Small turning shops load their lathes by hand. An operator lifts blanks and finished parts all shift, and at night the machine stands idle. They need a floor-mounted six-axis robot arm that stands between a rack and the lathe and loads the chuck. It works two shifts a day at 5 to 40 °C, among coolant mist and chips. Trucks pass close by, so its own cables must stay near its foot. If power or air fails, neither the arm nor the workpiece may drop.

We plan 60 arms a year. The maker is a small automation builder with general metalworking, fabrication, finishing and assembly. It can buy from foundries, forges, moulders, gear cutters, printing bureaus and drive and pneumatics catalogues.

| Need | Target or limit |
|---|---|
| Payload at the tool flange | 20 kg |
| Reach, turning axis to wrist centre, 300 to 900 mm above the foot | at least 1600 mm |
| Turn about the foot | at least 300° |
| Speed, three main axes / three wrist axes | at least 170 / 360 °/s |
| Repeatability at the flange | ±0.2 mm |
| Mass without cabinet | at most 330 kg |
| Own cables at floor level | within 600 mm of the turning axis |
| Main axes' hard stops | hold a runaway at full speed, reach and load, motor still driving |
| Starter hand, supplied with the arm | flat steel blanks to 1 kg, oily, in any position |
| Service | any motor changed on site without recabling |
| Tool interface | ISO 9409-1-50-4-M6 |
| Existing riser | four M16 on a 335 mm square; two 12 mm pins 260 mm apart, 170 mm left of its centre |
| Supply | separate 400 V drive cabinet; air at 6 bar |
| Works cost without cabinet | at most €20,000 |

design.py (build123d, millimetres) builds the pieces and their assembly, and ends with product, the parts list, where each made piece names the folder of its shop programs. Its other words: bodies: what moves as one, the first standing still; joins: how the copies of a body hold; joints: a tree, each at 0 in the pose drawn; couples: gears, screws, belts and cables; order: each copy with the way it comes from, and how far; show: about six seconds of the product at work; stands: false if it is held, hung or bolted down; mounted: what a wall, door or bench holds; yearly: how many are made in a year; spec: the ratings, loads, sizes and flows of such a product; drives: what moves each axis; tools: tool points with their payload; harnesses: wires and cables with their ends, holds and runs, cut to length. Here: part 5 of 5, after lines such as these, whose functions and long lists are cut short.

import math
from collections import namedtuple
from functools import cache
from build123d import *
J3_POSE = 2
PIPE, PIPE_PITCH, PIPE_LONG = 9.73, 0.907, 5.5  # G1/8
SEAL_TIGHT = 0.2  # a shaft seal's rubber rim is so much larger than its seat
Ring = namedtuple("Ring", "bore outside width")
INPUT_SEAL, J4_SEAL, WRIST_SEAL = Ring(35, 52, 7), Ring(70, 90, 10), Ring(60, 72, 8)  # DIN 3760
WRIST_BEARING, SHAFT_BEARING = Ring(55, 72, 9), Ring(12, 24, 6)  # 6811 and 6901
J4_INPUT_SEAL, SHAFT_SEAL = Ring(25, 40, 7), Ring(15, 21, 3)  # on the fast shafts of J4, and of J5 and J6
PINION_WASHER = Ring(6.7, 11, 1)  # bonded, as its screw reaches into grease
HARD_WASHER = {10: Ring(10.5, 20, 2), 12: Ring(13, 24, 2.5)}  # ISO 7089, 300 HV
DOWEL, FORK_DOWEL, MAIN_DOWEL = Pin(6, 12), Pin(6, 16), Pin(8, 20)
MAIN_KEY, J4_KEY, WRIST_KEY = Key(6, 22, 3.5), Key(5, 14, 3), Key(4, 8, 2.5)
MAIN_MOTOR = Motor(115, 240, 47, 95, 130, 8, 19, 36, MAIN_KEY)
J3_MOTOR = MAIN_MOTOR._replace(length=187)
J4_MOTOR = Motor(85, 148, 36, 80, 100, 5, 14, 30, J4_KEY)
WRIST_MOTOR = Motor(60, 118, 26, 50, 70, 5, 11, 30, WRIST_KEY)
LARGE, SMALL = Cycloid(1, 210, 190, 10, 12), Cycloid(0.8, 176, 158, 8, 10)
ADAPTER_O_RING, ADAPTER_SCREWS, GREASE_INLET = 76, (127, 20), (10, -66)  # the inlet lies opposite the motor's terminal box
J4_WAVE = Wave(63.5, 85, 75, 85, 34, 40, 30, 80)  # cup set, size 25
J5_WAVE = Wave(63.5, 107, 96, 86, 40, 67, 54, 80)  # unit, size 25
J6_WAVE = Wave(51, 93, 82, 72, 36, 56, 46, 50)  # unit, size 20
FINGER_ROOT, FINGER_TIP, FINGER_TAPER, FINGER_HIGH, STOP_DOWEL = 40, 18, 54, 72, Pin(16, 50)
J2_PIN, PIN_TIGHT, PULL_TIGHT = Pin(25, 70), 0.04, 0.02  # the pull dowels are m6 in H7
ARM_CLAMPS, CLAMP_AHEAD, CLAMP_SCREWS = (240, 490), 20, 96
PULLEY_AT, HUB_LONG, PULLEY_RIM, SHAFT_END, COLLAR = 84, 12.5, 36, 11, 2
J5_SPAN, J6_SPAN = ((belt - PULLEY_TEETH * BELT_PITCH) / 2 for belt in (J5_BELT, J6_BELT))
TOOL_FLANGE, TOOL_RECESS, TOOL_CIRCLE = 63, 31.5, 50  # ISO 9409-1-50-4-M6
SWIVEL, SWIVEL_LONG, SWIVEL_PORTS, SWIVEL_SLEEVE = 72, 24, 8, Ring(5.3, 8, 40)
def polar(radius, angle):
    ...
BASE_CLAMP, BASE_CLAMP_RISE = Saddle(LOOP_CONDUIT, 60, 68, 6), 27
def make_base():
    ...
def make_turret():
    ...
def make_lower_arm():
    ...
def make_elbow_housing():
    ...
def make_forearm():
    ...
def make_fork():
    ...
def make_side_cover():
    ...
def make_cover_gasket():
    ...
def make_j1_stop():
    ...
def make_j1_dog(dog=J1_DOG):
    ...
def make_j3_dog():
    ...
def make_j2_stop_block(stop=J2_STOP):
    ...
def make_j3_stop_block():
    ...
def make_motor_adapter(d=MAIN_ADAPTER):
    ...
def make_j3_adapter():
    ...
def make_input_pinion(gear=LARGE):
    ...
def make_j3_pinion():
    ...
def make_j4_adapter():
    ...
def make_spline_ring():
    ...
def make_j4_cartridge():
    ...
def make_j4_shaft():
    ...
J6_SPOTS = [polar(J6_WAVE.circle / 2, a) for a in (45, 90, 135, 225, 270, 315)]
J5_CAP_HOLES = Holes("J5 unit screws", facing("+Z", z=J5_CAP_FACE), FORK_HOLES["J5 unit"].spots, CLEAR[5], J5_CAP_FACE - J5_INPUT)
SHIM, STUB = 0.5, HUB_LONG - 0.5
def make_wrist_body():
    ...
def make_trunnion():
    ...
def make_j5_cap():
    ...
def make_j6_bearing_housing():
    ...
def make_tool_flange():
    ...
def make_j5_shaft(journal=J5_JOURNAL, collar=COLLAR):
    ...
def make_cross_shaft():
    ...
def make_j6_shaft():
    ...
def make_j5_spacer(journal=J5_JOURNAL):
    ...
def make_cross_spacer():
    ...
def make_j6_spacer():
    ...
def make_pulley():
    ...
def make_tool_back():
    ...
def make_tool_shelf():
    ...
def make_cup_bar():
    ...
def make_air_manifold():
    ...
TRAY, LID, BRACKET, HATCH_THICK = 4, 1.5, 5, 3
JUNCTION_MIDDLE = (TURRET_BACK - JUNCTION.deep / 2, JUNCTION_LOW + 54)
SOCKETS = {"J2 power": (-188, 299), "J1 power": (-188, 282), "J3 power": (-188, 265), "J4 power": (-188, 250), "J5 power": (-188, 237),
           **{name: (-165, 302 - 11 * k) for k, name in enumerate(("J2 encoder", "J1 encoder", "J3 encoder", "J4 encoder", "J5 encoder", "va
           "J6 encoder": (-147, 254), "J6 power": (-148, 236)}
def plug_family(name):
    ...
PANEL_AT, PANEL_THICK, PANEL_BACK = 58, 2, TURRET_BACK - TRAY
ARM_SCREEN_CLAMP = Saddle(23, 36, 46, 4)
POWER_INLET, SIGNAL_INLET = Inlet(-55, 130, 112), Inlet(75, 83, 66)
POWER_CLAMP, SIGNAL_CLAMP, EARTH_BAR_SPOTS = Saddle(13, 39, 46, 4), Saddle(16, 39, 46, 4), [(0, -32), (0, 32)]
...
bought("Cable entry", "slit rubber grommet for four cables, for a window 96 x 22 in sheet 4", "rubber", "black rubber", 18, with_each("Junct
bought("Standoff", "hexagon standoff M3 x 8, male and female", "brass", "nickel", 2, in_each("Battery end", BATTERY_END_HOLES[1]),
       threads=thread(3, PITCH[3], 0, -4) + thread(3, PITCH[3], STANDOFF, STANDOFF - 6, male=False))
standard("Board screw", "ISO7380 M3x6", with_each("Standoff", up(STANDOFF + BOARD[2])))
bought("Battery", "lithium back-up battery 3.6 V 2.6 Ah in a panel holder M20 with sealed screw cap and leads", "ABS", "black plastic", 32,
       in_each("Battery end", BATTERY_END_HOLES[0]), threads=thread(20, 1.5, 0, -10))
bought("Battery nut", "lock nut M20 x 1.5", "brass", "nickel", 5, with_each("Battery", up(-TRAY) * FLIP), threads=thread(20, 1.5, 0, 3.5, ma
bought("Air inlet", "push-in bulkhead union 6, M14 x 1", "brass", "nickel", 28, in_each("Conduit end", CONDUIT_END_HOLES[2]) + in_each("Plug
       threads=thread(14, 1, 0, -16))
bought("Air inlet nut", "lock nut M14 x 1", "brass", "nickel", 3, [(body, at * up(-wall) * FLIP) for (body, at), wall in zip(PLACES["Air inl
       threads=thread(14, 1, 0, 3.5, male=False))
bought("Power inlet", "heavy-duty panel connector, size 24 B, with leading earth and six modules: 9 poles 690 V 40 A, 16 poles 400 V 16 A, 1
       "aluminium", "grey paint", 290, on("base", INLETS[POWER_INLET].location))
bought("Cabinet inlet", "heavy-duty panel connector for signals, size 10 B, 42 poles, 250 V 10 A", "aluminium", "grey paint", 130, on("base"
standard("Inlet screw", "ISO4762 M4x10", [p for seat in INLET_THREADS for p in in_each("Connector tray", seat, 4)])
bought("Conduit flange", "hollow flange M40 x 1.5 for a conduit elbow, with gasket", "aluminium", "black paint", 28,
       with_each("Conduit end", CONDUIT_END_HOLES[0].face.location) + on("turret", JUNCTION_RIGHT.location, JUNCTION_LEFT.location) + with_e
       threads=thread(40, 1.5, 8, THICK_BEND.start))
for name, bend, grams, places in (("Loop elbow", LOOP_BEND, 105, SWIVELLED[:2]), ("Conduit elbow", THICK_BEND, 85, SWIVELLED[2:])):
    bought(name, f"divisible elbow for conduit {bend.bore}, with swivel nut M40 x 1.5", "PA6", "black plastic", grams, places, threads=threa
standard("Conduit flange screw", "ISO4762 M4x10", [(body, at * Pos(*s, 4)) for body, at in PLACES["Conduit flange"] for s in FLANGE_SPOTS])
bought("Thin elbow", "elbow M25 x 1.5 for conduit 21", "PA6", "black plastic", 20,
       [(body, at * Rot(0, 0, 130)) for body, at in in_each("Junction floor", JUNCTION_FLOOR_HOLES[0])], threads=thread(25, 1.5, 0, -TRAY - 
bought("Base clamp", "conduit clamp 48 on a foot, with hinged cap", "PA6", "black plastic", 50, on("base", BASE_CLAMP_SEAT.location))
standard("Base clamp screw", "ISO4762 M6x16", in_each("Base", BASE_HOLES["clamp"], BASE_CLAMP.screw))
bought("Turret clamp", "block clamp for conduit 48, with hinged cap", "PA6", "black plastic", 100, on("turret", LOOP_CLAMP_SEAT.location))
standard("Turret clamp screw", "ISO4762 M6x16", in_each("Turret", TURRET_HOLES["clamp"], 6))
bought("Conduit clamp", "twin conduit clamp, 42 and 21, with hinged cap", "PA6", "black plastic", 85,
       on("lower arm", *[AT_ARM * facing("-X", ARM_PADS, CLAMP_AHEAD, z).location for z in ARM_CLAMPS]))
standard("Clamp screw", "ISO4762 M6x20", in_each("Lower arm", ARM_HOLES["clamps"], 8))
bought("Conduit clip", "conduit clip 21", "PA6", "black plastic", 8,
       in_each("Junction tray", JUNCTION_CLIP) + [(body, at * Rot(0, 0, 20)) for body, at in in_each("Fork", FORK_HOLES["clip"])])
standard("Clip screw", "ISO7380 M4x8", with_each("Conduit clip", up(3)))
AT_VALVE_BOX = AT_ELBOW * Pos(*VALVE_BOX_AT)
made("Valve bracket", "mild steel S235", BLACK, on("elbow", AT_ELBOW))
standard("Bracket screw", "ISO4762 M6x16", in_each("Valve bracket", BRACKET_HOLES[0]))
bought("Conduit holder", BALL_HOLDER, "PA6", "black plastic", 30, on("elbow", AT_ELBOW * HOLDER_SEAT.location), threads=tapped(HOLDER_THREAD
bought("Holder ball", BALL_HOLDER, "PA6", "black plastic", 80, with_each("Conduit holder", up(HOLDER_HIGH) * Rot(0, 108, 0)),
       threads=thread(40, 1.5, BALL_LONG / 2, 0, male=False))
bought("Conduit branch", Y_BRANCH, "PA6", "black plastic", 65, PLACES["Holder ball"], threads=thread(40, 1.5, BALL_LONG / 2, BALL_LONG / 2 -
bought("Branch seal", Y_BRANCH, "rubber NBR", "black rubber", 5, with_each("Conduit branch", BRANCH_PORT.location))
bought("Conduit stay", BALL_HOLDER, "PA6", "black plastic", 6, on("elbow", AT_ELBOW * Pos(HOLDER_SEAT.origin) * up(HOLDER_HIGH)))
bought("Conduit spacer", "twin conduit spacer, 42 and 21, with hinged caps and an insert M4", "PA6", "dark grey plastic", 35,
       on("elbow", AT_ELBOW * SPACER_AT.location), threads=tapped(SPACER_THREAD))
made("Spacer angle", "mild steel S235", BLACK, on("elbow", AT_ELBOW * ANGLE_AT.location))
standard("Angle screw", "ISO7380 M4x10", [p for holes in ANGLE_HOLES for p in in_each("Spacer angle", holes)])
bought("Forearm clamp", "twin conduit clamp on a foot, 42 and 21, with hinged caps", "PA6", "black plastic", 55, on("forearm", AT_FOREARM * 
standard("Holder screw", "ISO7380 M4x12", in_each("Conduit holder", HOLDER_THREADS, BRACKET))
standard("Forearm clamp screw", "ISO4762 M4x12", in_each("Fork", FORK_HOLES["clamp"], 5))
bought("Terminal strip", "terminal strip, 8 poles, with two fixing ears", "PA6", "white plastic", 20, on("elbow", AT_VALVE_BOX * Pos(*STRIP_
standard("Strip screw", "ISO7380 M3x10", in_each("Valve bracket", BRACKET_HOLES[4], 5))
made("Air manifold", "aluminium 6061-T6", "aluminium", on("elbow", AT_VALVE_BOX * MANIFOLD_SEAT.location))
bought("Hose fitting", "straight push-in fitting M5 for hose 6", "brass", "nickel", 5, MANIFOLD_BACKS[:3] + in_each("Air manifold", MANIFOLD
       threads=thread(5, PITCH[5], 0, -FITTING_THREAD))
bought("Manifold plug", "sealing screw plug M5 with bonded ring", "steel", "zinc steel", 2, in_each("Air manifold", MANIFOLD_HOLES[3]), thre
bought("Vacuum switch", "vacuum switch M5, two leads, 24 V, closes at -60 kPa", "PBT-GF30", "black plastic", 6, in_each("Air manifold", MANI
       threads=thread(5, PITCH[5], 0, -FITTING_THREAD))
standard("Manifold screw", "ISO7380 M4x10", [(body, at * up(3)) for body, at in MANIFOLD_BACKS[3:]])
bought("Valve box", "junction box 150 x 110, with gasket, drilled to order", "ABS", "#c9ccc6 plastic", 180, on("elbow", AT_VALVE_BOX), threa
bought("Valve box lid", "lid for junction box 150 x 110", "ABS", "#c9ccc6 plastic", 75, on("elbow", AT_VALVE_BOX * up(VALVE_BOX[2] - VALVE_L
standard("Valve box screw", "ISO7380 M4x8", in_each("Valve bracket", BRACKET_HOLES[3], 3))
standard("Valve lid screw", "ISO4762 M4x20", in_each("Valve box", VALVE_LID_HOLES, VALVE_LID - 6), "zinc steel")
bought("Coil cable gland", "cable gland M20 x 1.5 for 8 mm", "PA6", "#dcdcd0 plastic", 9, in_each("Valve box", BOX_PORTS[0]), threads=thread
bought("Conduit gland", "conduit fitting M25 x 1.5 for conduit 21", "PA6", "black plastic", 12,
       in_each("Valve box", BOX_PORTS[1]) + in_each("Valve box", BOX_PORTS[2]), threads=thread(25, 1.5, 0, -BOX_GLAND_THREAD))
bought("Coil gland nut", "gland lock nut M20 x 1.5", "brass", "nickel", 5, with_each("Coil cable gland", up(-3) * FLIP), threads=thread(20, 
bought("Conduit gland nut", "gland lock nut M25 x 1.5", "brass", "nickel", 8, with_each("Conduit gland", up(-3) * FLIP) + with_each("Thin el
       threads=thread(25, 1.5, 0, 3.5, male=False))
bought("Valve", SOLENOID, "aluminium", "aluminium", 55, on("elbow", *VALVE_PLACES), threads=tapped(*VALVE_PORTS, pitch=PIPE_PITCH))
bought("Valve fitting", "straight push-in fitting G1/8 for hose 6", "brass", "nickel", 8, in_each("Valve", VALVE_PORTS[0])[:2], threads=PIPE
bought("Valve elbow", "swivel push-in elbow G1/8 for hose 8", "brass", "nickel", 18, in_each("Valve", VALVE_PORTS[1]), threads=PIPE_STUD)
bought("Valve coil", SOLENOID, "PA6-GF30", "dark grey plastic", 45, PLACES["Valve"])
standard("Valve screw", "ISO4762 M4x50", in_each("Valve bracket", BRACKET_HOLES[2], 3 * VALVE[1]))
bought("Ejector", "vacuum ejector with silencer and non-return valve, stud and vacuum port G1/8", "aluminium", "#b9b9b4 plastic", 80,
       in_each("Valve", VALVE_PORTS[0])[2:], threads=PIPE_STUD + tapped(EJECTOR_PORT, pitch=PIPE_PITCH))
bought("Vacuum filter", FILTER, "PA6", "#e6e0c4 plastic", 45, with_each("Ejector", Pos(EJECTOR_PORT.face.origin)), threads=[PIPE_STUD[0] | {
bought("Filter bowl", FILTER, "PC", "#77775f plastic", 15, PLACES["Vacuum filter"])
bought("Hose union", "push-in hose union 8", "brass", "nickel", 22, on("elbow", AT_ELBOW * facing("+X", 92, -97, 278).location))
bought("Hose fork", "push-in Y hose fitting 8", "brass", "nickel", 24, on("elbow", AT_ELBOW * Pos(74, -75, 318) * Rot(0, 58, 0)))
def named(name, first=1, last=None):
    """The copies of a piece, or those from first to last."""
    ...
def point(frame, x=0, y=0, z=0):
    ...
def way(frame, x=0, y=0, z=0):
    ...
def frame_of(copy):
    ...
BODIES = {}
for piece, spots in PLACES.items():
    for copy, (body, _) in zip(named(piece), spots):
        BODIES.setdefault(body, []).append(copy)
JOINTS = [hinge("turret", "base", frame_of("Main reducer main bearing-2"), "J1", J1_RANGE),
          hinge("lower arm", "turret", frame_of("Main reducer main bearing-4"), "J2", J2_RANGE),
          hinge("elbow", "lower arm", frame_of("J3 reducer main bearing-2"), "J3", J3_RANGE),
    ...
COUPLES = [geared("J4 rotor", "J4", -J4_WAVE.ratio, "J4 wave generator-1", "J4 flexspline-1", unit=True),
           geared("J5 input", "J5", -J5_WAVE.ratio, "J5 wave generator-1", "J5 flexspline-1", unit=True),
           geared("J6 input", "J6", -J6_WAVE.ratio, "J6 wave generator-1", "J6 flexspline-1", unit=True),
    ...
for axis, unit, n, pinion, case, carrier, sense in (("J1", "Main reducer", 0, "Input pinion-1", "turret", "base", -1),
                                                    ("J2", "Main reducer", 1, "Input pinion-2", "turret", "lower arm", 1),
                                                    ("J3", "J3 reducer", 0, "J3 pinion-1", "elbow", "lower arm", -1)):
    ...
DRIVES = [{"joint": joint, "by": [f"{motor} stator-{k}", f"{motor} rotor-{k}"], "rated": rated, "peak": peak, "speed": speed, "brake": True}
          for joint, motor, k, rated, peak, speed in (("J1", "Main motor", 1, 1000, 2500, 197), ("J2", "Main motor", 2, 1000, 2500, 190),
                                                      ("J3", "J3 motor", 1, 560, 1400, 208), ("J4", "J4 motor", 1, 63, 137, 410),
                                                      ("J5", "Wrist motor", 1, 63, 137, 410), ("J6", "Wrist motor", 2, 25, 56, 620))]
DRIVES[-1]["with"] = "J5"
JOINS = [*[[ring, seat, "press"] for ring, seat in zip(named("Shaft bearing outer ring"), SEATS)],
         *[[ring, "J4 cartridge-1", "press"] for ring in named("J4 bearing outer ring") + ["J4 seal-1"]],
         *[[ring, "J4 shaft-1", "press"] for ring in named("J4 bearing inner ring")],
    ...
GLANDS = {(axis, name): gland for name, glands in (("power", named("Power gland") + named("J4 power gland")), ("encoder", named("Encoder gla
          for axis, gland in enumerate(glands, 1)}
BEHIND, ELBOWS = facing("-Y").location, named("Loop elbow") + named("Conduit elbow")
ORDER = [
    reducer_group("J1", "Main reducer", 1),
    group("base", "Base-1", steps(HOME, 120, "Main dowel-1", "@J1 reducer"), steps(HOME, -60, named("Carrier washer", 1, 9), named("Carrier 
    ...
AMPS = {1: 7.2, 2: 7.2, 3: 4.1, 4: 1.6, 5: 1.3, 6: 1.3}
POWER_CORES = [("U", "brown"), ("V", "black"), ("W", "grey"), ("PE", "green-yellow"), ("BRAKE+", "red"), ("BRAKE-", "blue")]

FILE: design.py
ENCODER_CORES = [("5V", "red"), ("0V", "black"), ("D+", "green"), ("D-", "yellow"), ("BAT", "orange"), ("BAT_GND", "white")]
VALVE_CORES = [("V1", "brown"), ("V1_0V", "white"), ("V2", "green"), ("V2_0V", "yellow"), ("V3", "grey"), ("V3_0V", "blue"), ("24V", "red"), ("VACUUM", "violet")]
EARTH_WIRE = "2.5 mm2 green-yellow flex"


def net(axis, core):
    return core if core in ("PE", "BAT", "BAT_GND") else f"J{axis}_{core}"


def load(axis, core):
    return AMPS[axis] if core in ("U", "V", "W") else 0.7 if core.startswith("BRAKE") else 0.15 if core in ("5V", "0V") else 0


def cores(axis, name, first=0):
    return [[net(axis, core), str(first + k), str(k), colour, load(axis, core)]
            for k, (core, colour) in enumerate(POWER_CORES if name == "power" else ENCODER_CORES, 1)]


def motor_cable(axis, name):
    size, d = ("3x2x0.25 twisted-pair", ENCODER_CABLE) if name == "encoder" else ("6x1.5", POWER_CABLE) if axis <= 3 else ("6x0.34", WRIST_CABLE)
    return {"kind": f"{size} screened robot cable", "d": d, "from": f"J{axis} {name} plug", "to": f"J{axis} {name}", "cores": cores(axis, name)}


def valve_cable(start, end, first=0):
    return {"kind": "8x0.25 robot cable", "d": 6, "from": start, "to": end,
            "cores": [[name, str(first + k), str(k), colour, 0.1] for k, (name, colour) in enumerate(VALVE_CORES, 1)]}


def loop_cable(axis):
    """An encoder's cable in the J1 loop, where the conduit lets it have a thin jacket."""
    return {"kind": "3x2x0.25 twisted-pair screened robot cable", "d": 4.8, "from": "encoder tails", "to": f"J{axis} encoder", "cores": cores(axis, "encoder", 6 * axis - 6)}


def loop_wires(axis):
    """A motor's wires in the J1 loop, and the tails of its encoder's cable: phases and brakes each have their own modules of the power inlet."""
    power = [f"power.{3 * axis - k}" for k in (2, 1, 0)] + [f"earth bar.{axis}", f"power.{24 + 2 * axis}", f"power.{25 + 2 * axis}"]
    encoder = [f"signal.{4 * axis - k}" for k in (3, 2, 1, 0)] + [f"board.{2 * axis - 1}", f"board.{2 * axis}"]
    return ([[name, pole, f"J{axis} power.{pin}", f"{1.5 if axis <= 3 else 0.34} mm2 {colour} flex PTFE 600 V", amps]
             for (name, _, pin, colour, amps), pole in zip(cores(axis, "power"), power)]
            + [[name, f"encoder tails.{tail}", pole, f"0.25 mm2 {colour}", amps] for (name, tail, _, colour, amps), pole in zip(loop_cable(axis)["cores"], encoder)])


def end_on(copy, by, at, out, **more):
    """at and out are in the copy's own coordinates."""
    return {"on": copy, "by": by, "at": point(frame_of(copy), *at), "out": way(frame_of(copy), *out), **more}


def held(copy, at, along):
    return {"by": copy, "at": point(frame_of(copy), *at), "along": way(frame_of(copy), *along)}


def inlet_end(copy, poles, amps):
    return end_on(copy, f"heavy-duty {poles}", (0, 0, -10), (0, 0, -1), drawn=copy, amps=amps, fitted_in_place=True) | {"on": "Connector tray-1"}


def strip_end(side, y=0):
    return end_on("Terminal strip-1", "ferrule", (8 * side, y, 7), (side, 0, 0), row=way(AT_ELBOW, y=1), pitch=7, fitted_in_place=True)


def behind_clamp(clamp):
    return {"at": point(frame_of(clamp), 0, -20, POWER_CLAMP.high), "along": [0, -1, 0]}


def panel_end(name, side):
    """The loop's socket (side 1) in the junction box's panel, or the plug (side -1) that goes into it."""
    return end_on("Plug panel-1", f"{plug_family(name)} 2x4", (PANEL_AT, *SOCKETS[name]), (side, 0, 0), row=[0, 1, 0], keyed="axis label",
                  **({"mates": f"J1 loop.{name}"} if side < 0 else {}))


def motor_ends(axes, names=("power", "encoder")):
    """Both ends of these motors' cables. At J1 to J4 the plug is put on once, behind the gland plate, and stays on when the motor is changed."""
    ends = {}
    for axis in axes:
        for name in names:
            end = f"J{axis} {name}"
            plug = f"{plug_family(end)} 2x3"
            ends[f"{end} plug"] = panel_end(end, -1)
            if axis <= 4:
                ends[end] = end_on(GLANDS[axis, name], plug, (0, 0, -65), (0, 0, 1), keyed="axis label", fitted_in_place=True) | {"on": HOUSINGS[axis - 1]}
            else:
                x, y = -1 if axis == 5 else 1, FRAME_BARS[0] * (-1 if name == "power" else 1)
                ends[end] = end_on(f"Wrist motor cap-{axis - 4}", plug, (x * WRIST_MOTOR.side / 2, y, WRIST_MOTOR.cap / 2), (x, 0, 0),
                                   keyed="axis label", after=f"@J{axis} motor")
    return ends


def motor_holds(axes, names=("power", "encoder")):
    """Where these motors' cables leave the junction box or the Y-branch, and their glands."""
    holds = {}
    for axis in axes:
        for name in names:
            end = f"J{axis} {name}"
            holds[f"{end} gland"] = held(GLANDS[axis, name], (0, 0, 5), (0, 0, 1)) | {"after": f"@J{axis} glands"}
            holds[f"{end} entry"] = (held("Cable entry-1", (ENTRY_WAYS[end], 0, -TRAY / 2), (0, 0, 1)) if axis <= 2
                                     else held("Branch seal-1", (*BRANCH_WAYS[end][:2], -BRANCH_SEAL[1] / 2), (0, 0, 1)))
    return holds


def fanned(name, straight):
    """The length of a branch to or from the panel, which is so long on the junction box's middle line."""
    return math.ceil(math.hypot(straight, 1.12 * math.dist(SOCKETS[name], JUNCTION_MIDDLE)))


def frame_tie(side, y, z, d):
    """A heat-stabilised tie round a cable and a bar of the right (1) or left (-1) tie frame."""
    return {"tie": f"Tie frame-{1 if side > 0 else 2}", "at": point(AT_FOREARM, side * (FRAME_AT - d / 2), y, z), "along": way(AT_FOREARM, y=1)}


def bend_hold(copy, bend):
    return held(copy, (bend.reach - 7, 0, bend.start + bend.radius), (1, 0, 0))


def round_bend(k, bend):
    """The middle of a conduit elbow's bend."""
    out, high = polar(bend.radius, 135)
    return point(frame_of(ELBOWS[k - 1]), bend.radius + out, 0, bend.start + high)


def breakout(k, depth):
    """Behind a conduit flange, where the cables part."""
    return {"at": point(frame_of(f"Conduit flange-{k}"), z=-depth), "along": way(frame_of(f"Conduit flange-{k}"), z=-1)}


def run(*via, **how):
    """Ends, holds, free lengths, and the points along which the fitter leads the run."""
    return {"via": [list(p) if isinstance(p, tuple) else p for p in via], **how}


def to_motor(end, *via):
    return run(*via, f"{end} gland", 62 if "encoder" in end else 59 if "J4" in end else 56, end)


def twin_holds(conduit, beside, over):
    """The clamps on the lower arm and the spacer behind the elbow, for the thick or the thin conduit."""
    return {**{f"{conduit} {name}": held(copy, (beside - 15, 0, CLAMP_HIGH), (0, 1, 0)) for name, copy in zip(("low", "top"), named("Conduit clamp"))},
            f"{conduit} spacer": held("Conduit spacer-1", (0, 0, over), (0, 1, 0))}


def forearm_hold(over):
    return held("Forearm clamp-1", (0, 0, SPACER_HIGH + over), (0, 1, 0))


def clip_hold(k):
    return held(f"Conduit clip-{k}", (CLIP_BESIDE, 0, CLIP_HIGH), (0, 1, 0))


def air(colour, d, start, end):
    return {"kind": f"{colour} PU hose {d}x{d - 2}", "d": d, "from": start, "to": end}


def hose(name, colour, d, start, end, length, *through):
    return {"name": f"{name} hose", "after": WIRED, "ends": {"a": start, "b": end}, "runs": [run("a", length, *through, "b")], "cables": [air(colour, d, "a", "b")]}


def valve_port(k, top):
    return end_on(f"Valve fitting-{k}", "fitting", (0, 0, VALVE_FITTING), (0, 0, 1)) if top else end_on(f"Valve elbow-{k}", "fitting", VALVE_ELBOW, (1, 0, 0))


def union_port(k):
    return end_on(f"Hose elbow-{k}", "fitting", HOSE_ELBOW, (1, 0, 0))


def box_port(k, inside=False):
    return end_on(f"Hose fitting-{k + 3 * inside}", "fitting", (0, 0, FITTING), (0, 0, 1))


WIRED, LOOP, THICK, THIN, CLAMP_SPAN = ELBOWS[-1], "conduit 36", "conduit 31", "conduit 15", ARM_CLAMPS[1] - ARM_CLAMPS[0]
HOUSINGS = [copy for name in BOXED for copy in named(name)]
ARM_AXES, WRIST_CABLES = (3, 4, 5, 6), (("power", 1, WRIST_CABLE), ("encoder", -1, ENCODER_CABLE))  # the power cables lie above, the encoders' below
HARNESSES = [
    {"name": "J1 loop", "after": WIRED,
     "ends": {"power": inlet_end("Power inlet-1", 38, 40), "signal": inlet_end("Cabinet inlet-1", 42, 10), "board": {"board": "Battery board-1", "ref": "J3"},
              "encoder tails": {"by": "strip", **behind_clamp("Signal screen clamp-1")},
              "earth bar": end_on("Earth bar-1", "ferrule", (-4.5, 0, 8), (-1, 0, 0), row=[0, 1, 0], pitch=6),
              "earth": end_on("Earth washer-1", "ring M4", (0, 0, EARTH_WASHER.width), (0, -1, 0), row=[0, -1, 0]) | {"on": "Earth screw-1"},
              "air in": end_on("Air inlet-1", "fitting", (0, 0, -20), (0, 0, -1)), "air": end_on("Air inlet-2", "fitting", (0, 0, 12), (0, 0, 1)),
              **{name: panel_end(name, 1) for name in SOCKETS}},
     "holds": {"power screens": held("Power screen clamp-1", (0, 0, POWER_CLAMP.high), (0, 1, 0)), "power tails": behind_clamp("Power screen clamp-1"),
               "signal screens": held("Signal screen clamp-1", (0, 0, SIGNAL_CLAMP.high), (0, 1, 0)),
               "base": breakout(1, 15), "junction": breakout(2, 2), **{f"elbow {k}": bend_hold(ELBOWS[k - 1], LOOP_BEND) for k in (1, 2)},
               "base clamp": held("Base clamp-1", (0, 0, BASE_CLAMP.high), (0, 1, 0)), "turret clamp": held("Turret clamp-1", (LOOP_EYE[0], 0, LOOP_EYE[1]), (0, 1, 0))},
     "runs": [["power", 56, "power tails"], ["earth bar", 85, "power tails"], run("power tails", 20, "power screens", 128, "base", cover="grey braid"),
              run("signal", 54, "encoder tails", cover="twisted"), run("board", 75, "encoder tails", cover="sleeve"),
              ["encoder tails", 20, "signal screens"], run("signal screens", 265, "base", cover="ties"),
              ["air in", 135, "base"], ["base", 128, round_bend(1, LOOP_BEND), "elbow 1"],
              # Half a turn round the base, with the length for the other half
              run("elbow 1", 104, "base clamp", 1240, (-215, 60, 132), (-210, 240, 150), (-130, 395, 145), (10, 445, 145), (150, 365, 165), (195, 200, 190),
                  "turret clamp", 124, "elbow 2", cover=LOOP),
              ["junction", 113, round_bend(2, LOOP_BEND), "elbow 2"], ["junction", 64, "earth"], ["junction", 66, "air"],
              *[["junction", fanned(name, 60 if "Mega" in plug_family(name) else 63 if "power" in name else 66), name] for name in SOCKETS]],
     "wires": [["PE", "power.38", "earth bar.7", EARTH_WIRE], ["PE", "earth bar.8", "earth.1", EARTH_WIRE], *(wire for axis in AMPS for wire in loop_wires(axis))],
     "cables": [*(loop_cable(axis) for axis in AMPS), air("blue", 6, "air in", "air"), valve_cable("signal", "valves", 34)]},
    *[{"name": f"J1 {name}", "after": WIRED, "ends": motor_ends([1], [name]), "holds": motor_holds([1], [name]),
       "runs": [to_motor(f"J1 {name}", f"J1 {name} plug", inside, f"J1 {name} entry", outside)], "cables": [motor_cable(1, name)]}
      for name, inside, outside in (("power", 92, 167), ("encoder", 61, 175))],
    {"name": "J2", "after": WIRED, "ends": motor_ends([2]),
     "holds": {**motor_holds([2]), "pocket": {"at": [-105, 10, 335], "along": [0, 1, 0.2]}, "cup": {"at": [55, 101, 443], "along": [0.6, 0, 0.8]}},
     "runs": [["J2 power plug", 118, "J2 power entry", 168, "pocket"], ["J2 encoder plug", 95, "J2 encoder entry", 178, "pocket"],
              run("pocket", 285, (-85, 70, 338), (-30, 100, 340), (15, 100, 378), "cup", cover="ties"),
              to_motor("J2 power", "cup", 255, (118, 110, 490)), to_motor("J2 encoder", "cup", 240, (118, 112, 504))],
     "cables": [motor_cable(2, "power"), motor_cable(2, "encoder")]},
    {"name": "Arm", "after": WIRED, "ends": motor_ends(ARM_AXES),
     "holds": {"screens": held("Arm screen clamp-1", (0, 0, ARM_SCREEN_CLAMP.high), (0, 1, 0)), "forearm": breakout(4, 18),
               **{f"elbow {k}": bend_hold(ELBOWS[k - 1], THICK_BEND) for k in (3, 4)}, **twin_holds("thick", 0, 0), **motor_holds([3, 4]),
               "ball": held("Holder ball-1", (0, 0, -2), (0, 0, 1)), "collar": held("Conduit branch-1", (0, 0, BRANCH_END - 8), (0, 0, 1)), "forearm clamp": forearm_hold(0),
               **{f"J5 {name} tie {k}": frame_tie(-1, y, side * FRAME_BARS[1], d) for name, side, d in WRIST_CABLES for k, y in enumerate(FRAME_TIES, 1)},
               **{f"J6 {name} tie": frame_tie(1, FRAME_TIES[0], side * FRAME_BARS[0], d) for name, side, d in WRIST_CABLES}},
     "runs": [*[[f"J{axis} {name} plug", fanned(f"J{axis} {name}", 121 if name == "power" else 127), "screens"] for axis in ARM_AXES for name in ("power", "encoder")],
              ["screens", 150, round_bend(3, THICK_BEND), "elbow 3"],
              run("elbow 3", 1210, (-205, 100, 270), (-250, 320, 330), (-245, 380, 530), "thick low", CLAMP_SPAN, "thick top", 572,
                  (-195, 320, 1090), (-205, 255, 1155), (-220, 155, 1215), (-212, 130, 1325), "thick spacer", 253, "ball", cover=THICK),
              ["ball", 72, "collar"], *[["ball", length, f"{end} entry"] for end, length in zip(BRANCH_WAYS, (73, 72, 70, 72))],
              run("collar", 875, (100, 462, 1445), (135, 520, 1380), (140, 614, 1332), (149, 780, 1308), (149, 918, 1349), (139, 955, 1413),
                  (95, 925, 1480), "forearm clamp", 268, (-140, 830, 1440), "elbow 4", cover=THICK),
              to_motor("J3 power", "J3 power entry", 360, (95, 400, 1425), (92, 392, 1350), (90, 335, 1270)),
              to_motor("J3 encoder", "J3 encoder entry", 335, (88, 392, 1425), (86, 380, 1350), (88, 315, 1275)),
              to_motor("J4 power", "J4 power entry", 215, (90, 365, 1440), (85, 335, 1400)), to_motor("J4 encoder", "J4 encoder entry", 260, (102, 372, 1440), (98, 345, 1380)),
              ["forearm", 100, "elbow 4"],
              *[["forearm", 109, f"J5 {name} tie 1", FRAME_TIES[1] - FRAME_TIES[0], f"J5 {name} tie 2", 92 if name == "encoder" else 89, f"J5 {name}"] for name, _, _ in WRIST_CABLES],
              *[["forearm", 175, f"J6 {name} tie", 47 if name == "encoder" else 44, f"J6 {name}"] for name, _, _ in WRIST_CABLES]],
     "cables": [motor_cable(axis, name) for axis in ARM_AXES for name in ("power", "encoder")]},
    {"name": "Valves", "after": WIRED,
     "ends": {"plug": panel_end("valves", -1), "air in": end_on("Air inlet-2", "fitting", (0, 0, -20), (0, 0, -1)), "air": box_port(1, inside=True), "strip": strip_end(-1)},
     "holds": {"junction": {"at": point(frame_of("Thin elbow-1")), "along": [0, 0, 1]}, "thin elbow": bend_hold("Thin elbow-1", THIN_BEND), "clip": clip_hold(1),
               **twin_holds("thin", CLAMP_APART, SPACER_APART), "valve gland": held("Conduit gland-2", (0, 0, 5), (0, 0, 1))},
     "runs": [["plug", 50, "junction"], ["air in", 77, "junction"], ["junction", 43, "thin elbow"],
              run("thin elbow", 220, (-97, -251, 203), (-152, -242, 208), "clip", 1200, (-200, 0, 225), (-260, 240, 300), (-250, 320, 520), "thin low", CLAMP_SPAN, "thin top", 648,
                  (-200, 270, 1085), (-225, 190, 1145), (-230, 105, 1185), (-225, 52, 1260), (-210, 52, 1337), (-190, 93, 1397), "thin spacer", 235,
                  (-150, 215, 1520), (-160, 275, 1590), "valve gland", cover=THIN),
              ["valve gland", 65, "strip"], ["valve gland", 165, point(AT_VALVE_BOX, 0, -27, 42), point(AT_VALVE_BOX, 18, -5, 36), "air"]],
     "cables": [air("blue", 6, "air in", "air"), valve_cable("plug", "strip")]},
    *[{"name": f"Battery {k}", "after": WIRED,
       "ends": {"cell": end_on(f"Battery-{k}", "lead", (0, 0, -52), (0, 0, -1)), "board": {"board": "Battery board-1", "ref": f"J{k}", "keyed": "alike and interchangeable"}},
       "runs": [["cell", 130, "board"]], "wires": [[cell, "cell.1", "board.1", "AWG26 red", 0.001], ["BAT_GND", "cell.2", "board.2", "AWG26 black", 0.001]]}
      for k, cell in ((1, "CELL_A"), (2, "CELL_B"))],
    {"name": "Coils", "after": WIRED,
     "ends": {"strip": strip_end(1, -7), **{f"V{k}": end_on(f"Valve coil-{k}", "lead", (-40, 0, 15), (0, 0, 1)) for k in (1, 2, 3)}},
     "holds": {"gland": held("Coil cable gland-1", (0, 0, 5), (0, 0, 1)), "fork": {"at": [-100, 232, 1545], "along": [0, 1, 0]}},
     "runs": [["strip", 60, "gland"],
              run("gland", 320, (85, 275, 1600), (104, 270, 1575), (70, 262, 1538), (0, 250, 1530), (-75, 255, 1545), "fork", cover="sleeve"),
              *[["fork", 32 + 11 * k, f"V{k}"] for k in (1, 2, 3)]],
     "wires": [[name, f"strip.{k + 1}", f"{name[:2]}.{k % 2 + 1}", f"0.5 mm2 {colour}", 0.1] for k, (name, colour) in enumerate(VALVE_CORES[:6])]},
    {"name": "Vacuum switch", "after": WIRED, "ends": {"strip": strip_end(1, 21), "switch": end_on("Vacuum switch-1", "lead", (0, 5, 21), (0, 1, 0))},
     "runs": [["strip", 130, "switch"]], "wires": [[name, f"strip.{k}", f"switch.{k}", f"0.25 mm2 {colour}", 0.01] for k, (name, colour) in enumerate(VALVE_CORES[6:], 1)]},
    {"name": "Tool", "after": WIRED,
     "ends": {**{f"box {k}": box_port(k + 1, inside=True) for k in (1, 2)}, **{f"cup {k}": union_port(k) for k in (1, 2)}},
     "holds": {"gland": held("Conduit gland-1", (0, 0, 5), (0, 0, 1)), "stay": held("Conduit stay-1", STAY_EYE.origin, STAY_EYE.z_dir),
               "forearm clamp": forearm_hold(SPACER_APART), "clip": clip_hold(2)},
     "runs": [["box 1", 94, "gland"], ["box 2", 102, "gland"],
              run("gland", 140, (75, 330, 1600), "stay", 860, (130, 537, 1436), (140, 662, 1391), (180, 797, 1353), (185, 908, 1389),
                  (125, 972, 1471), (70, 929, 1535), "forearm clamp", 720, (-140, 880, 1509), (-170, 900, 1400), (-150, 900, 1290), (-90, 910, 1270), "clip", cover=THIN),
              run("clip", 660, (16, 1090, 1235), (70, 1140, 1205), (122, 1185, 1232), (142, 1222, 1305), (125, 1245, 1400), "cup 1", cover="conduit 10"),
              run("clip", 700, (10, 1090, 1221), (76, 1140, 1191), (134, 1190, 1220), (158, 1232, 1301), (135, 1258, 1400), "cup 2", cover="conduit 10")],
     "cables": [air("blue", 6, f"box {k}", f"cup {k}") for k in (1, 2)]},
    *[hose(f"Cup {k}", "black", 6, union_port(k + 2), end_on(f"Cup stem-{k}", "fitting", (0, 24, 9), (0, 1, 0)), 170, point(AT_TOOL, side * 84, 40, 40))
      for k, side in ((1, 1), (2, -1))],
    # The first valve lets the air in, the second blows the work off the cups, the third runs the ejector.
    # The ejector's non-return valve keeps the vacuum if air or power fail.
    hose("Supply", "blue", 6, box_port(1), valve_port(1, top=True), 302, (-150, 310, 1590), (-164, 240, 1605), (-116, 225, 1622), (-65, 220, 1600)),
    hose("Main", "black", 8, valve_port(1, top=False), end_on("Hose fork-1", "fitting", (-FORK_PORTS, 0, 0), (0, 0, -1)), 92),
    hose("Branch", "black", 8, valve_port(2, top=False), end_on("Hose fork-1", "fitting", (FORK_PORTS, 0, 0), (0, 0, -1)), 97),
    hose("Loop", "grey", 8, end_on("Hose fork-1", "fitting", (0, 0, HOSE_FORK), (0, 0, 1)), end_on("Hose union-1", "fitting", (0, 0, UNION), (0, 0, 1)), 230,
         (152, 208, 1515), (194, 203, 1515), (220, 203, 1493), (206, 200, 1462)),
    hose("Ejector", "grey", 8, end_on("Hose union-1", "fitting", (0, 0, 0), (0, 0, -1)), valve_port(3, top=False), 109),
    hose("Blow-off", "blue", 6, box_port(2), valve_port(2, top=True), 337, (-160, 322, 1585), (-176, 235, 1600), (-120, 213, 1614), (-65, 208, 1595)),
    hose("Vacuum", "blue", 6, box_port(3), end_on("Vacuum filter-1", "fitting", (-112, 0, 0), (-1, 0, 0)), 302, (-150, 350, 1560), (-170, 270, 1522), (-205, 215, 1528), (-212, 192, 1555))]

def copies(name, shape):
    return [at * shape for _, at in PLACES[name]]


if __name__ == "__main__":
    assembly = Compound(children=[
        *copies("Base", make_base()),  # Base
        *copies("Turret", make_turret()),  # Turret
        *copies("Lower arm", make_lower_arm()),  # Lower arm
        *copies("Elbow housing", make_elbow_housing()),  # Elbow housing
        *copies("Forearm", make_forearm()),  # Forearm
        *copies("Fork", make_fork()),  # Fork
        *copies("Side cover", make_side_cover()),  # Side cover
        *copies("Cover gasket", make_cover_gasket()),  # Cover gasket
        *copies("Tie frame", make_tie_frame()),  # Tie frame
        *copies("Tie frame screw", make_button_screw(4, 8)),  # Tie frame screw
        *copies("Zero plug", make_screw_plug(5)),  # Zero plug
        *copies("Wrist body", make_wrist_body()),  # Wrist body
        *copies("Tool flange", make_tool_flange()),  # Tool flange
        *copies("Shoulder cover", make_shoulder_cover()),  # Shoulder cover
        *copies("Elbow cover", make_elbow_cover()),  # Elbow cover
        *copies("Arm cover screw", make_button_screw(5, 12)),  # Arm cover screw
        *copies("Side cover screw", make_cap_screw(4, 40)),  # Side cover screw
        *copies("Forearm screw", make_cap_screw(8, 25)),  # Forearm screw
        *copies("Fork screw", make_cap_screw(6, 30)),  # Fork screw
        *copies("Dowel", make_dowel(DOWEL)),  # Dowel
        *copies("Fork dowel", make_diamond_pin(FORK_DOWEL)),  # Fork dowel
        *copies("J1 stop", make_j1_stop()),  # J1 stop
        *copies("J1 stop screw", make_cap_screw(12, 45)),  # J1 stop screw
        *copies("J1 stop dowel", make_pull_dowel(STOP_DOWEL)),  # J1 stop dowel
        *copies("J1 dog", make_j1_dog()),  # J1 dog
        *copies("J3 dog", make_j3_dog()),  # J3 dog
        *copies("J2 stop block", make_j2_stop_block()),  # J2 stop block
        *copies("J3 stop block", make_j3_stop_block()),  # J3 stop block
        *copies("J2 stop pin", make_dowel(J2_PIN)),  # J2 stop pin
        *copies("J1 dog screw", make_cap_screw(10, 20)),  # J1 dog screw
        *copies("J3 dog screw", make_cap_screw(6, 12)),  # J3 dog screw
        *copies("Stop block screw", make_button_screw(4, 25)),  # Stop block screw
        *copies("Main motor housing", make_motor_housing(MAIN_MOTOR)),  # Main motor housing
        *copies("Main motor stator", make_stator(MAIN_MOTOR)),  # Main motor stator
        *copies("Main motor brake", make_brake(MAIN_MOTOR)),  # Main motor brake
        *copies("Main motor encoder", make_encoder(MAIN_MOTOR)),  # Main motor encoder
        *copies("Main motor cap", make_motor_cap(MAIN_MOTOR)),  # Main motor cap
        *copies("Main motor rotor", make_rotor(MAIN_MOTOR)),  # Main motor rotor
        *copies("J3 motor housing", make_motor_housing(J3_MOTOR)),  # J3 motor housing
        *copies("J3 motor stator", make_stator(J3_MOTOR)),  # J3 motor stator
        *copies("J3 motor brake", make_brake(J3_MOTOR)),  # J3 motor brake
        *copies("J3 motor encoder", make_encoder(J3_MOTOR)),  # J3 motor encoder
        *copies("J3 motor cap", make_motor_cap(J3_MOTOR)),  # J3 motor cap
        *copies("J3 motor rotor", make_rotor(J3_MOTOR)),  # J3 motor rotor
        *copies("J4 motor housing", make_motor_housing(J4_MOTOR)),  # J4 motor housing
        *copies("J4 motor stator", make_stator(J4_MOTOR)),  # J4 motor stator
        *copies("J4 motor brake", make_brake(J4_MOTOR)),  # J4 motor brake
        *copies("J4 motor encoder", make_encoder(J4_MOTOR)),  # J4 motor encoder
        *copies("J4 motor cap", make_motor_cap(J4_MOTOR)),  # J4 motor cap
        *copies("J4 motor rotor", make_rotor(J4_MOTOR)),  # J4 motor rotor
        *copies("Wrist motor housing", make_motor_housing(WRIST_MOTOR)),  # Wrist motor housing
        *copies("Wrist motor stator", make_stator(WRIST_MOTOR)),  # Wrist motor stator
        *copies("Wrist motor brake", make_brake(WRIST_MOTOR)),  # Wrist motor brake
        *copies("Wrist motor encoder", make_encoder(WRIST_MOTOR)),  # Wrist motor encoder
        *copies("Wrist motor cap", make_motor_cap(WRIST_MOTOR)),  # Wrist motor cap
        *copies("Wrist motor rotor", make_rotor(WRIST_MOTOR)),  # Wrist motor rotor
        *copies("Terminal lid", make_terminal_lid()),  # Terminal lid
        *copies("Terminal lid screw", make_button_screw(3, 10)),  # Terminal lid screw
        *copies("Gland plate", make_gland_plate()),  # Gland plate
        *copies("Power gland", make_gland(POWER_CABLE)),  # Power gland
        *copies("J4 power gland", make_gland(WRIST_CABLE)),  # J4 power gland
        *copies("Encoder gland", make_gland(ENCODER_CABLE)),  # Encoder gland
        *copies("Main reducer case", make_reducer_case(LARGE)),  # Main reducer case
        *copies("Main reducer carrier", make_reducer_carrier(LARGE)),  # Main reducer carrier
        *copies("Main reducer main bearing", make_main_bearing(LARGE)),  # Main reducer main bearing
        *copies("Main reducer seal", make_lip_seal(sized_ring(OUTPUT_SEAL, LARGE))),  # Main reducer seal
        *copies("Main reducer crank gear", make_reducer_crank(LARGE)),  # Main reducer crank gear
        *copies("Main reducer disc", make_reducer_disc(LARGE)),  # Main reducer disc
        *copies("Main reducer case O-ring", make_o_ring(o_ring_bore(LARGE))),  # Main reducer case O-ring
        *copies("Main reducer carrier O-ring", make_o_ring(CARRIER_O_RING * LARGE.size)),  # Main reducer carrier O-ring
        *copies("J3 reducer case", make_reducer_case(SMALL, -J3_POSE)),  # J3 reducer case
        *copies("J3 reducer carrier", make_reducer_carrier(SMALL)),  # J3 reducer carrier
        *copies("J3 reducer main bearing", make_main_bearing(SMALL)),  # J3 reducer main bearing
        *copies("J3 reducer seal", make_lip_seal(sized_ring(OUTPUT_SEAL, SMALL))),  # J3 reducer seal
        *copies("J3 reducer crank gear", make_reducer_crank(SMALL)),  # J3 reducer crank gear
        *copies("J3 reducer disc", make_reducer_disc(SMALL)),  # J3 reducer disc
        *copies("J3 reducer case O-ring", make_o_ring(o_ring_bore(SMALL))),  # J3 reducer case O-ring
        *copies("J3 reducer carrier O-ring", make_o_ring(CARRIER_O_RING * SMALL.size)),  # J3 reducer carrier O-ring
        *copies("Motor adapter", make_motor_adapter()),  # Motor adapter
        *copies("J3 adapter", make_j3_adapter()),  # J3 adapter
        *copies("Input pinion", make_input_pinion()),  # Input pinion
        *copies("J3 pinion", make_j3_pinion()),  # J3 pinion
        *copies("Input seal", make_lip_seal(INPUT_SEAL, SEAL_TIGHT)),  # Input seal
        *copies("Pinion key", make_key(MAIN_KEY)),  # Pinion key
        *copies("Adapter O-ring", make_o_ring(ADAPTER_O_RING)),  # Adapter O-ring
        *copies("Pinion washer", make_ring(PINION_WASHER)),  # Pinion washer
        *copies("Pinion screw", make_cap_screw(6, 100)),  # Pinion screw
        *copies("J3 pinion screw", make_cap_screw(6, 80)),  # J3 pinion screw
        *copies("Case screw", make_cap_screw(10, 35)),  # Case screw
        *copies("J3 case screw", make_cap_screw(8, 35)),  # J3 case screw
        *copies("Carrier washer", make_ring(HARD_WASHER[12])),  # Carrier washer
        *copies("J3 carrier washer", make_ring(HARD_WASHER[10])),  # J3 carrier washer
        *copies("Carrier screw", make_cap_screw(12, 40)),  # Carrier screw
        *copies("J3 carrier screw", make_cap_screw(10, 40)),  # J3 carrier screw
        *copies("Motor screw", make_cap_screw(8, 12)),  # Motor screw
        *copies("Adapter screw", make_cap_screw(6, 16)),  # Adapter screw
        *copies("Main dowel", make_diamond_pin(MAIN_DOWEL)),  # Main dowel
        *copies("Grease nipple", make_grease_nipple()),  # Grease nipple
        *copies("Grease plug", make_screw_plug(8)),  # Grease plug
        *copies("J4 adapter", make_j4_adapter()),  # J4 adapter
        *copies("Spline ring", make_spline_ring()),  # Spline ring
        *copies("J4 input seal", make_lip_seal(J4_INPUT_SEAL, SEAL_TIGHT)),  # J4 input seal
        *copies("J4 cartridge", make_j4_cartridge()),  # J4 cartridge
        *copies("J4 shaft", make_j4_shaft()),  # J4 shaft
        *copies("J4 circular spline", make_circular_spline()),  # J4 circular spline
        *copies("J4 flexspline", make_flexspline(J4_WAVE)),  # J4 flexspline
        *copies("J4 wave generator", make_wave_generator(J4_WAVE)),  # J4 wave generator
        *copies("J4 bearing outer ring", make_taper_cup()),  # J4 bearing outer ring
        *copies("J4 bearing inner ring", make_taper_cone()),  # J4 bearing inner ring
        *copies("J4 bearing nut", make_lock_nut()),  # J4 bearing nut
        *copies("J4 seal", make_lip_seal(J4_SEAL, SEAL_TIGHT)),  # J4 seal
        *copies("J4 key", make_key(J4_KEY)),  # J4 key
        *copies("J4 end washer", make_ring(Ring(5.3, 20, 1.5))),  # J4 end washer
        *copies("J4 end screw", make_cap_screw(5, 12)),  # J4 end screw
        *copies("Circular spline screw", make_cap_screw(4, 16)),  # Circular spline screw
        *copies("Spline ring screw", make_cap_screw(4, 12)),  # Spline ring screw
        *copies("Flexspline screw", make_cap_screw(5, 16)),  # Flexspline screw
        *copies("Cartridge screw", make_cap_screw(6, 20)),  # Cartridge screw
        *copies("J4 motor screw", make_cap_screw(5, 16)),  # J4 motor screw
        *copies("J4 adapter screw", make_cap_screw(6, 30)),  # J4 adapter screw

        *copies("J5 reducer housing", make_wave_housing(J5_WAVE, J5_CAP_HOLES.spots)),  # J5 reducer housing
        *copies("J5 reducer output", make_wave_output(J5_WAVE)),  # J5 reducer output
        *copies("J5 flexspline", make_flexspline(J5_WAVE)),  # J5 flexspline
        *copies("J5 wave generator", make_wave_generator(J5_WAVE)),  # J5 wave generator
        *copies("J6 reducer housing", make_wave_housing(J6_WAVE, J6_SPOTS)),  # J6 reducer housing
        *copies("J6 reducer output", make_wave_output(J6_WAVE)),  # J6 reducer output
        *copies("J6 flexspline", make_flexspline(J6_WAVE)),  # J6 flexspline
        *copies("J6 wave generator", make_wave_generator(J6_WAVE)),  # J6 wave generator
        *copies("Trunnion", make_trunnion()),  # Trunnion
        *copies("J5 cap", make_j5_cap()),  # J5 cap
        *copies("J6 bearing housing", make_j6_bearing_housing()),  # J6 bearing housing
        *copies("J5 shaft", make_j5_shaft()),  # J5 shaft
        *copies("Cross shaft", make_cross_shaft()),  # Cross shaft
        *copies("J6 shaft", make_j6_shaft()),  # J6 shaft
        *copies("J5 spacer", make_j5_spacer()),  # J5 spacer
        *copies("Cross spacer", make_cross_spacer()),  # Cross spacer
        *copies("J6 spacer", make_j6_spacer()),  # J6 spacer
        *copies("Pulley", make_pulley()),  # Pulley
        *copies("Pulley washer", make_pulley_washer()),  # Pulley washer
        *copies("Motor plate", make_motor_plate()),  # Motor plate
        *copies("Bearing retainer", make_bearing_retainer()),  # Bearing retainer
        *copies("Shaft bearing inner ring", make_inner_ring(SHAFT_BEARING)),  # Shaft bearing inner ring
        *copies("Shaft bearing outer ring", make_outer_ring(SHAFT_BEARING)),  # Shaft bearing outer ring
        *copies("Shaft seal", make_lip_seal(SHAFT_SEAL, SEAL_TIGHT)),  # Shaft seal
        *copies("Wrist grease plug", make_screw_plug(6)),  # Wrist grease plug
        *copies("Wrist bearing inner ring", make_inner_ring(WRIST_BEARING)),  # Wrist bearing inner ring
        *copies("Wrist bearing outer ring", make_outer_ring(WRIST_BEARING)),  # Wrist bearing outer ring
        *copies("Wrist seal", make_lip_seal(WRIST_SEAL, SEAL_TIGHT)),  # Wrist seal
        *copies("Mitre gear", make_mitre_gear()),  # Mitre gear
        *copies("Mitre shim", make_ring(Ring(SHAFT_END, 17, SHIM))),  # Mitre shim
        *copies("Wrist key", make_key(WRIST_KEY)),  # Wrist key
        *copies("End washer", make_ring(Ring(4.3, 15, 1))),  # End washer
        *copies("End screw", make_button_screw(4, 10)),  # End screw
        *copies("Pulley screw", make_button_screw(4, 10)),  # Pulley screw
        *copies("J5 belt", make_belt(J5_SPAN)),  # J5 belt
        *copies("J6 belt", make_belt(J6_SPAN)),  # J6 belt
        *copies("J5 unit screw", make_cap_screw(5, 25)),  # J5 unit screw
        *copies("J5 output screw", make_cap_screw(6, 65)),  # J5 output screw
        *copies("Trunnion screw", make_cap_screw(4, 40)),  # Trunnion screw
        *copies("Retainer screw", make_cap_screw(4, 10)),  # Retainer screw
        *copies("J6 unit screw", make_cap_screw(5, 25)),  # J6 unit screw
        *copies("Flange screw", make_cap_screw(4, 16)),  # Flange screw
        *copies("Wrist motor screw", make_cap_screw(5, 12)),  # Wrist motor screw
        *copies("Motor plate screw", make_cap_screw(5, 16)),  # Motor plate screw
        *copies("Tool back", make_tool_back()),  # Tool back
        *copies("Tool shelf", make_tool_shelf()),  # Tool shelf
        *copies("Cup bar", make_cup_bar()),  # Cup bar
        *copies("Tool screw", make_cap_screw(6, 45)),  # Tool screw
        *copies("Tool edge screw", make_cap_screw(6, 25)),  # Tool edge screw
        *copies("Cup stem", make_cup_stem()),  # Cup stem
        *copies("Rotary union", make_rotary_union()),  # Rotary union
        *copies("Union ring", make_union_ring()),  # Union ring
        *copies("Union sleeve", make_ring(SWIVEL_SLEEVE)),  # Union sleeve
        *copies("Union screw", make_cap_screw(5, 70)),  # Union screw
        *copies("Hose elbow", make_elbow_fitting(5, FITTING_THREAD, 10, HOSE_ELBOW)),  # Hose elbow
        *copies("Suction cup", make_suction_cup()),  # Suction cup
        *copies("Junction tray", make_junction_tray()),  # Junction tray
        *copies("Junction cover", make_junction_cover()),  # Junction cover
        *copies("Junction floor", make_junction_floor()),  # Junction floor
        *copies("Junction roof", make_junction_roof()),  # Junction roof
        *copies("Junction gasket", make_junction_gasket()),  # Junction gasket
        *copies("Connector tray", make_connector_tray()),  # Connector tray
        *copies("Conduit end", make_conduit_end()),  # Conduit end
        *copies("Battery end", make_battery_end()),  # Battery end
        *copies("Connector gasket", make_connector_gasket()),  # Connector gasket
        *copies("Connector cover", make_connector_cover()),  # Connector cover
        *copies("Battery board", make_battery_board()),  # Battery board
        *copies("Tray washer", make_ring(TRAY_WASHER)),  # Tray washer
        *copies("Tray screw", make_cap_screw(6, 16)),  # Tray screw
        *copies("Box cover screw", make_button_screw(4, 10)),  # Box cover screw
        *copies("Earth washer", make_ring(EARTH_WASHER)),  # Earth washer
        *copies("Earth screw", make_button_screw(4, 6)),  # Earth screw
        *copies("Earth bar", make_earth_bar()),  # Earth bar
        *copies("Power screen clamp", make_saddle(POWER_CLAMP)),  # Power screen clamp
        *copies("Signal screen clamp", make_saddle(SIGNAL_CLAMP)),  # Signal screen clamp
        *copies("Arm screen clamp", make_saddle(ARM_SCREEN_CLAMP)),  # Arm screen clamp
        *copies("Plug panel", make_plug_panel()),  # Plug panel
        *copies("Plug panel screw", make_button_screw(4, 6)),  # Plug panel screw
        *copies("Bonding washer", make_ring(BONDING_WASHER)),  # Bonding washer
        *copies("Bonding screw", make_cap_screw(4, 8)),  # Bonding screw
        *copies("Cable entry", make_cable_entry()),  # Cable entry
        *copies("Standoff", make_standoff()),  # Standoff
        *copies("Battery", make_battery()),  # Battery
        *copies("Battery nut", make_nut(20, 24, 3.5)),  # Battery nut
        *copies("Air inlet", make_air_inlet()),  # Air inlet
        *copies("Air inlet nut", make_nut(14, 17, 3.5)),  # Air inlet nut
        *copies("Board screw", make_button_screw(3, 6)),  # Board screw
        *copies("Power inlet", make_inlet(POWER_INLET)),  # Power inlet
        *copies("Cabinet inlet", make_inlet(SIGNAL_INLET)),  # Cabinet inlet
        *copies("Inlet screw", make_cap_screw(4, 10)),  # Inlet screw
        *copies("Conduit flange", make_conduit_flange()),  # Conduit flange
        *copies("Loop elbow", make_conduit_elbow(LOOP_BEND)),  # Loop elbow
        *copies("Conduit elbow", make_conduit_elbow()),  # Conduit elbow
        *copies("Conduit flange screw", make_cap_screw(4, 10)),  # Conduit flange screw
        *copies("Thin elbow", make_thin_elbow()),  # Thin elbow
        *copies("Base clamp", make_saddle(BASE_CLAMP)),  # Base clamp
        *copies("Base clamp screw", make_cap_screw(6, 16)),  # Base clamp screw
        *copies("Turret clamp", make_turret_clamp()),  # Turret clamp
        *copies("Turret clamp screw", make_cap_screw(6, 16)),  # Turret clamp screw
        *copies("Conduit clamp", make_conduit_clamp()),  # Conduit clamp
        *copies("Clamp screw", make_cap_screw(6, 20)),  # Clamp screw
        *copies("Conduit clip", make_conduit_clip()),  # Conduit clip
        *copies("Clip screw", make_button_screw(4, 8)),  # Clip screw
        *copies("Valve bracket", make_valve_bracket()),  # Valve bracket
        *copies("Bracket screw", make_cap_screw(6, 16)),  # Bracket screw
        *copies("Conduit holder", make_conduit_holder()),  # Conduit holder
        *copies("Holder ball", make_holder_ball()),  # Holder ball
        *copies("Conduit branch", make_conduit_branch()),  # Conduit branch
        *copies("Branch seal", make_branch_seal()),  # Branch seal
        *copies("Conduit stay", make_conduit_stay()),  # Conduit stay
        *copies("Conduit spacer", make_conduit_spacer()),  # Conduit spacer
        *copies("Spacer angle", make_spacer_angle()),  # Spacer angle
        *copies("Angle screw", make_button_screw(4, 10)),  # Angle screw
        *copies("Forearm clamp", make_forearm_clamp()),  # Forearm clamp
        *copies("Holder screw", make_button_screw(4, 12)),  # Holder screw
        *copies("Forearm clamp screw", make_cap_screw(4, 12)),  # Forearm clamp screw
        *copies("Terminal strip", make_terminal_strip()),  # Terminal strip
        *copies("Strip screw", make_button_screw(3, 10)),  # Strip screw
        *copies("Air manifold", make_air_manifold()),  # Air manifold
        *copies("Hose fitting", make_hose_fitting()),  # Hose fitting
        *copies("Manifold plug", make_screw_plug(5)),  # Manifold plug
        *copies("Vacuum switch", make_vacuum_switch()),  # Vacuum switch
        *copies("Manifold screw", make_button_screw(4, 10)),  # Manifold screw
        *copies("Valve box", make_valve_box()),  # Valve box
        *copies("Valve box lid", make_valve_box_lid()),  # Valve box lid
        *copies("Valve box screw", make_button_screw(4, 8)),  # Valve box screw
        *copies("Valve lid screw", make_cap_screw(4, 20)),  # Valve lid screw
        *copies("Coil cable gland", make_gland(COIL_CABLE, 20, BOX_GLAND_THREAD)),  # Coil cable gland
        *copies("Conduit gland", make_gland(THIN_CONDUIT, 25, BOX_GLAND_THREAD)),  # Conduit gland
        *copies("Coil gland nut", make_nut(20, 24, 3.5)),  # Coil gland nut
        *copies("Conduit gland nut", make_nut(25, 30, 3.5)),  # Conduit gland nut
        *copies("Valve", make_valve()),  # Valve
        *copies("Valve coil", make_valve_coil()),  # Valve coil
        *copies("Valve fitting", make_valve_fitting()),  # Valve fitting
        *copies("Valve elbow", make_elbow_fitting(PIPE, PIPE_LONG, 12, VALVE_ELBOW)),  # Valve elbow
        *copies("Valve screw", make_cap_screw(4, 50)),  # Valve screw
        *copies("Ejector", make_ejector()),  # Ejector
        *copies("Vacuum filter", make_vacuum_filter()),  # Vacuum filter
        *copies("Filter bowl", make_filter_bowl()),  # Filter bowl
        *copies("Hose union", make_hose_union()),  # Hose union
        *copies("Hose fork", make_hose_fork()),  # Hose fork
    ])

product = {
    "name": "Six-axis lathe-tending robot arm, 20 kg",
    "yearly": 60,
    "pieces": PIECES, "bodies": BODIES, "joins": JOINS, "joints": JOINTS, "couples": COUPLES, "drives": DRIVES,
    # The payload is the arm's. The two ribbed cups pull 122 N at -60 kPa and are bought to hold 30 N sideways on oiled steel: three times a blank of 1 kg on edge.
    # The vacuum switch frees the move. While this tool is on, the controller keeps J5 within 100 degrees, short of the fork.
    "tools": [{"on": "Tool flange-1", "at": point(AT_FLANGE), "payload_kg": 20}],
    "harnesses": HARNESSES, "order": ORDER,
    "stands": False, "mounted": ["Base-1"],
    "spec": {"grams": 268000, "mates": [["Tool flange-1", f"PCD {TOOL_CIRCLE}"]],
             # Through the manifold: the supply, the blow-off to the second cup, and the first cup to the ejector
             "flows": [{"of": "air", "bar": 6, "bore": 2, "in": point(frame_of(f"Hose fitting-{a}"), z=FITTING - 1),
                        "out": point(frame_of(f"Hose fitting-{b}"), z=FITTING - 1)} for a, b in ((4, 1), (2, 6), (5, 3))]},
    "show": [{"move": {"J1": -45, "J2": -35, "J3": -15, "J4": 180, "J5": -48, "J6": 0}, "seconds": 1.6},
             {"move": {"J1": -45, "J2": -12, "J3": -8, "J4": 180, "J5": -18, "J6": 0}, "seconds": 0.7},
             {"move": {"J1": 60, "J2": 10, "J3": -32, "J4": 0, "J5": 20, "J6": 90}, "seconds": 1.7},
             {"move": {"J1": 60, "J2": -20, "J3": 0, "J4": 0, "J5": 18, "J6": 90}, "seconds": 0.9},
             {"move": {"J1": 0, "J2": 0, "J3": 0, "J4": 0, "J5": 0, "J6": 0}, "seconds": 1.3}],
}
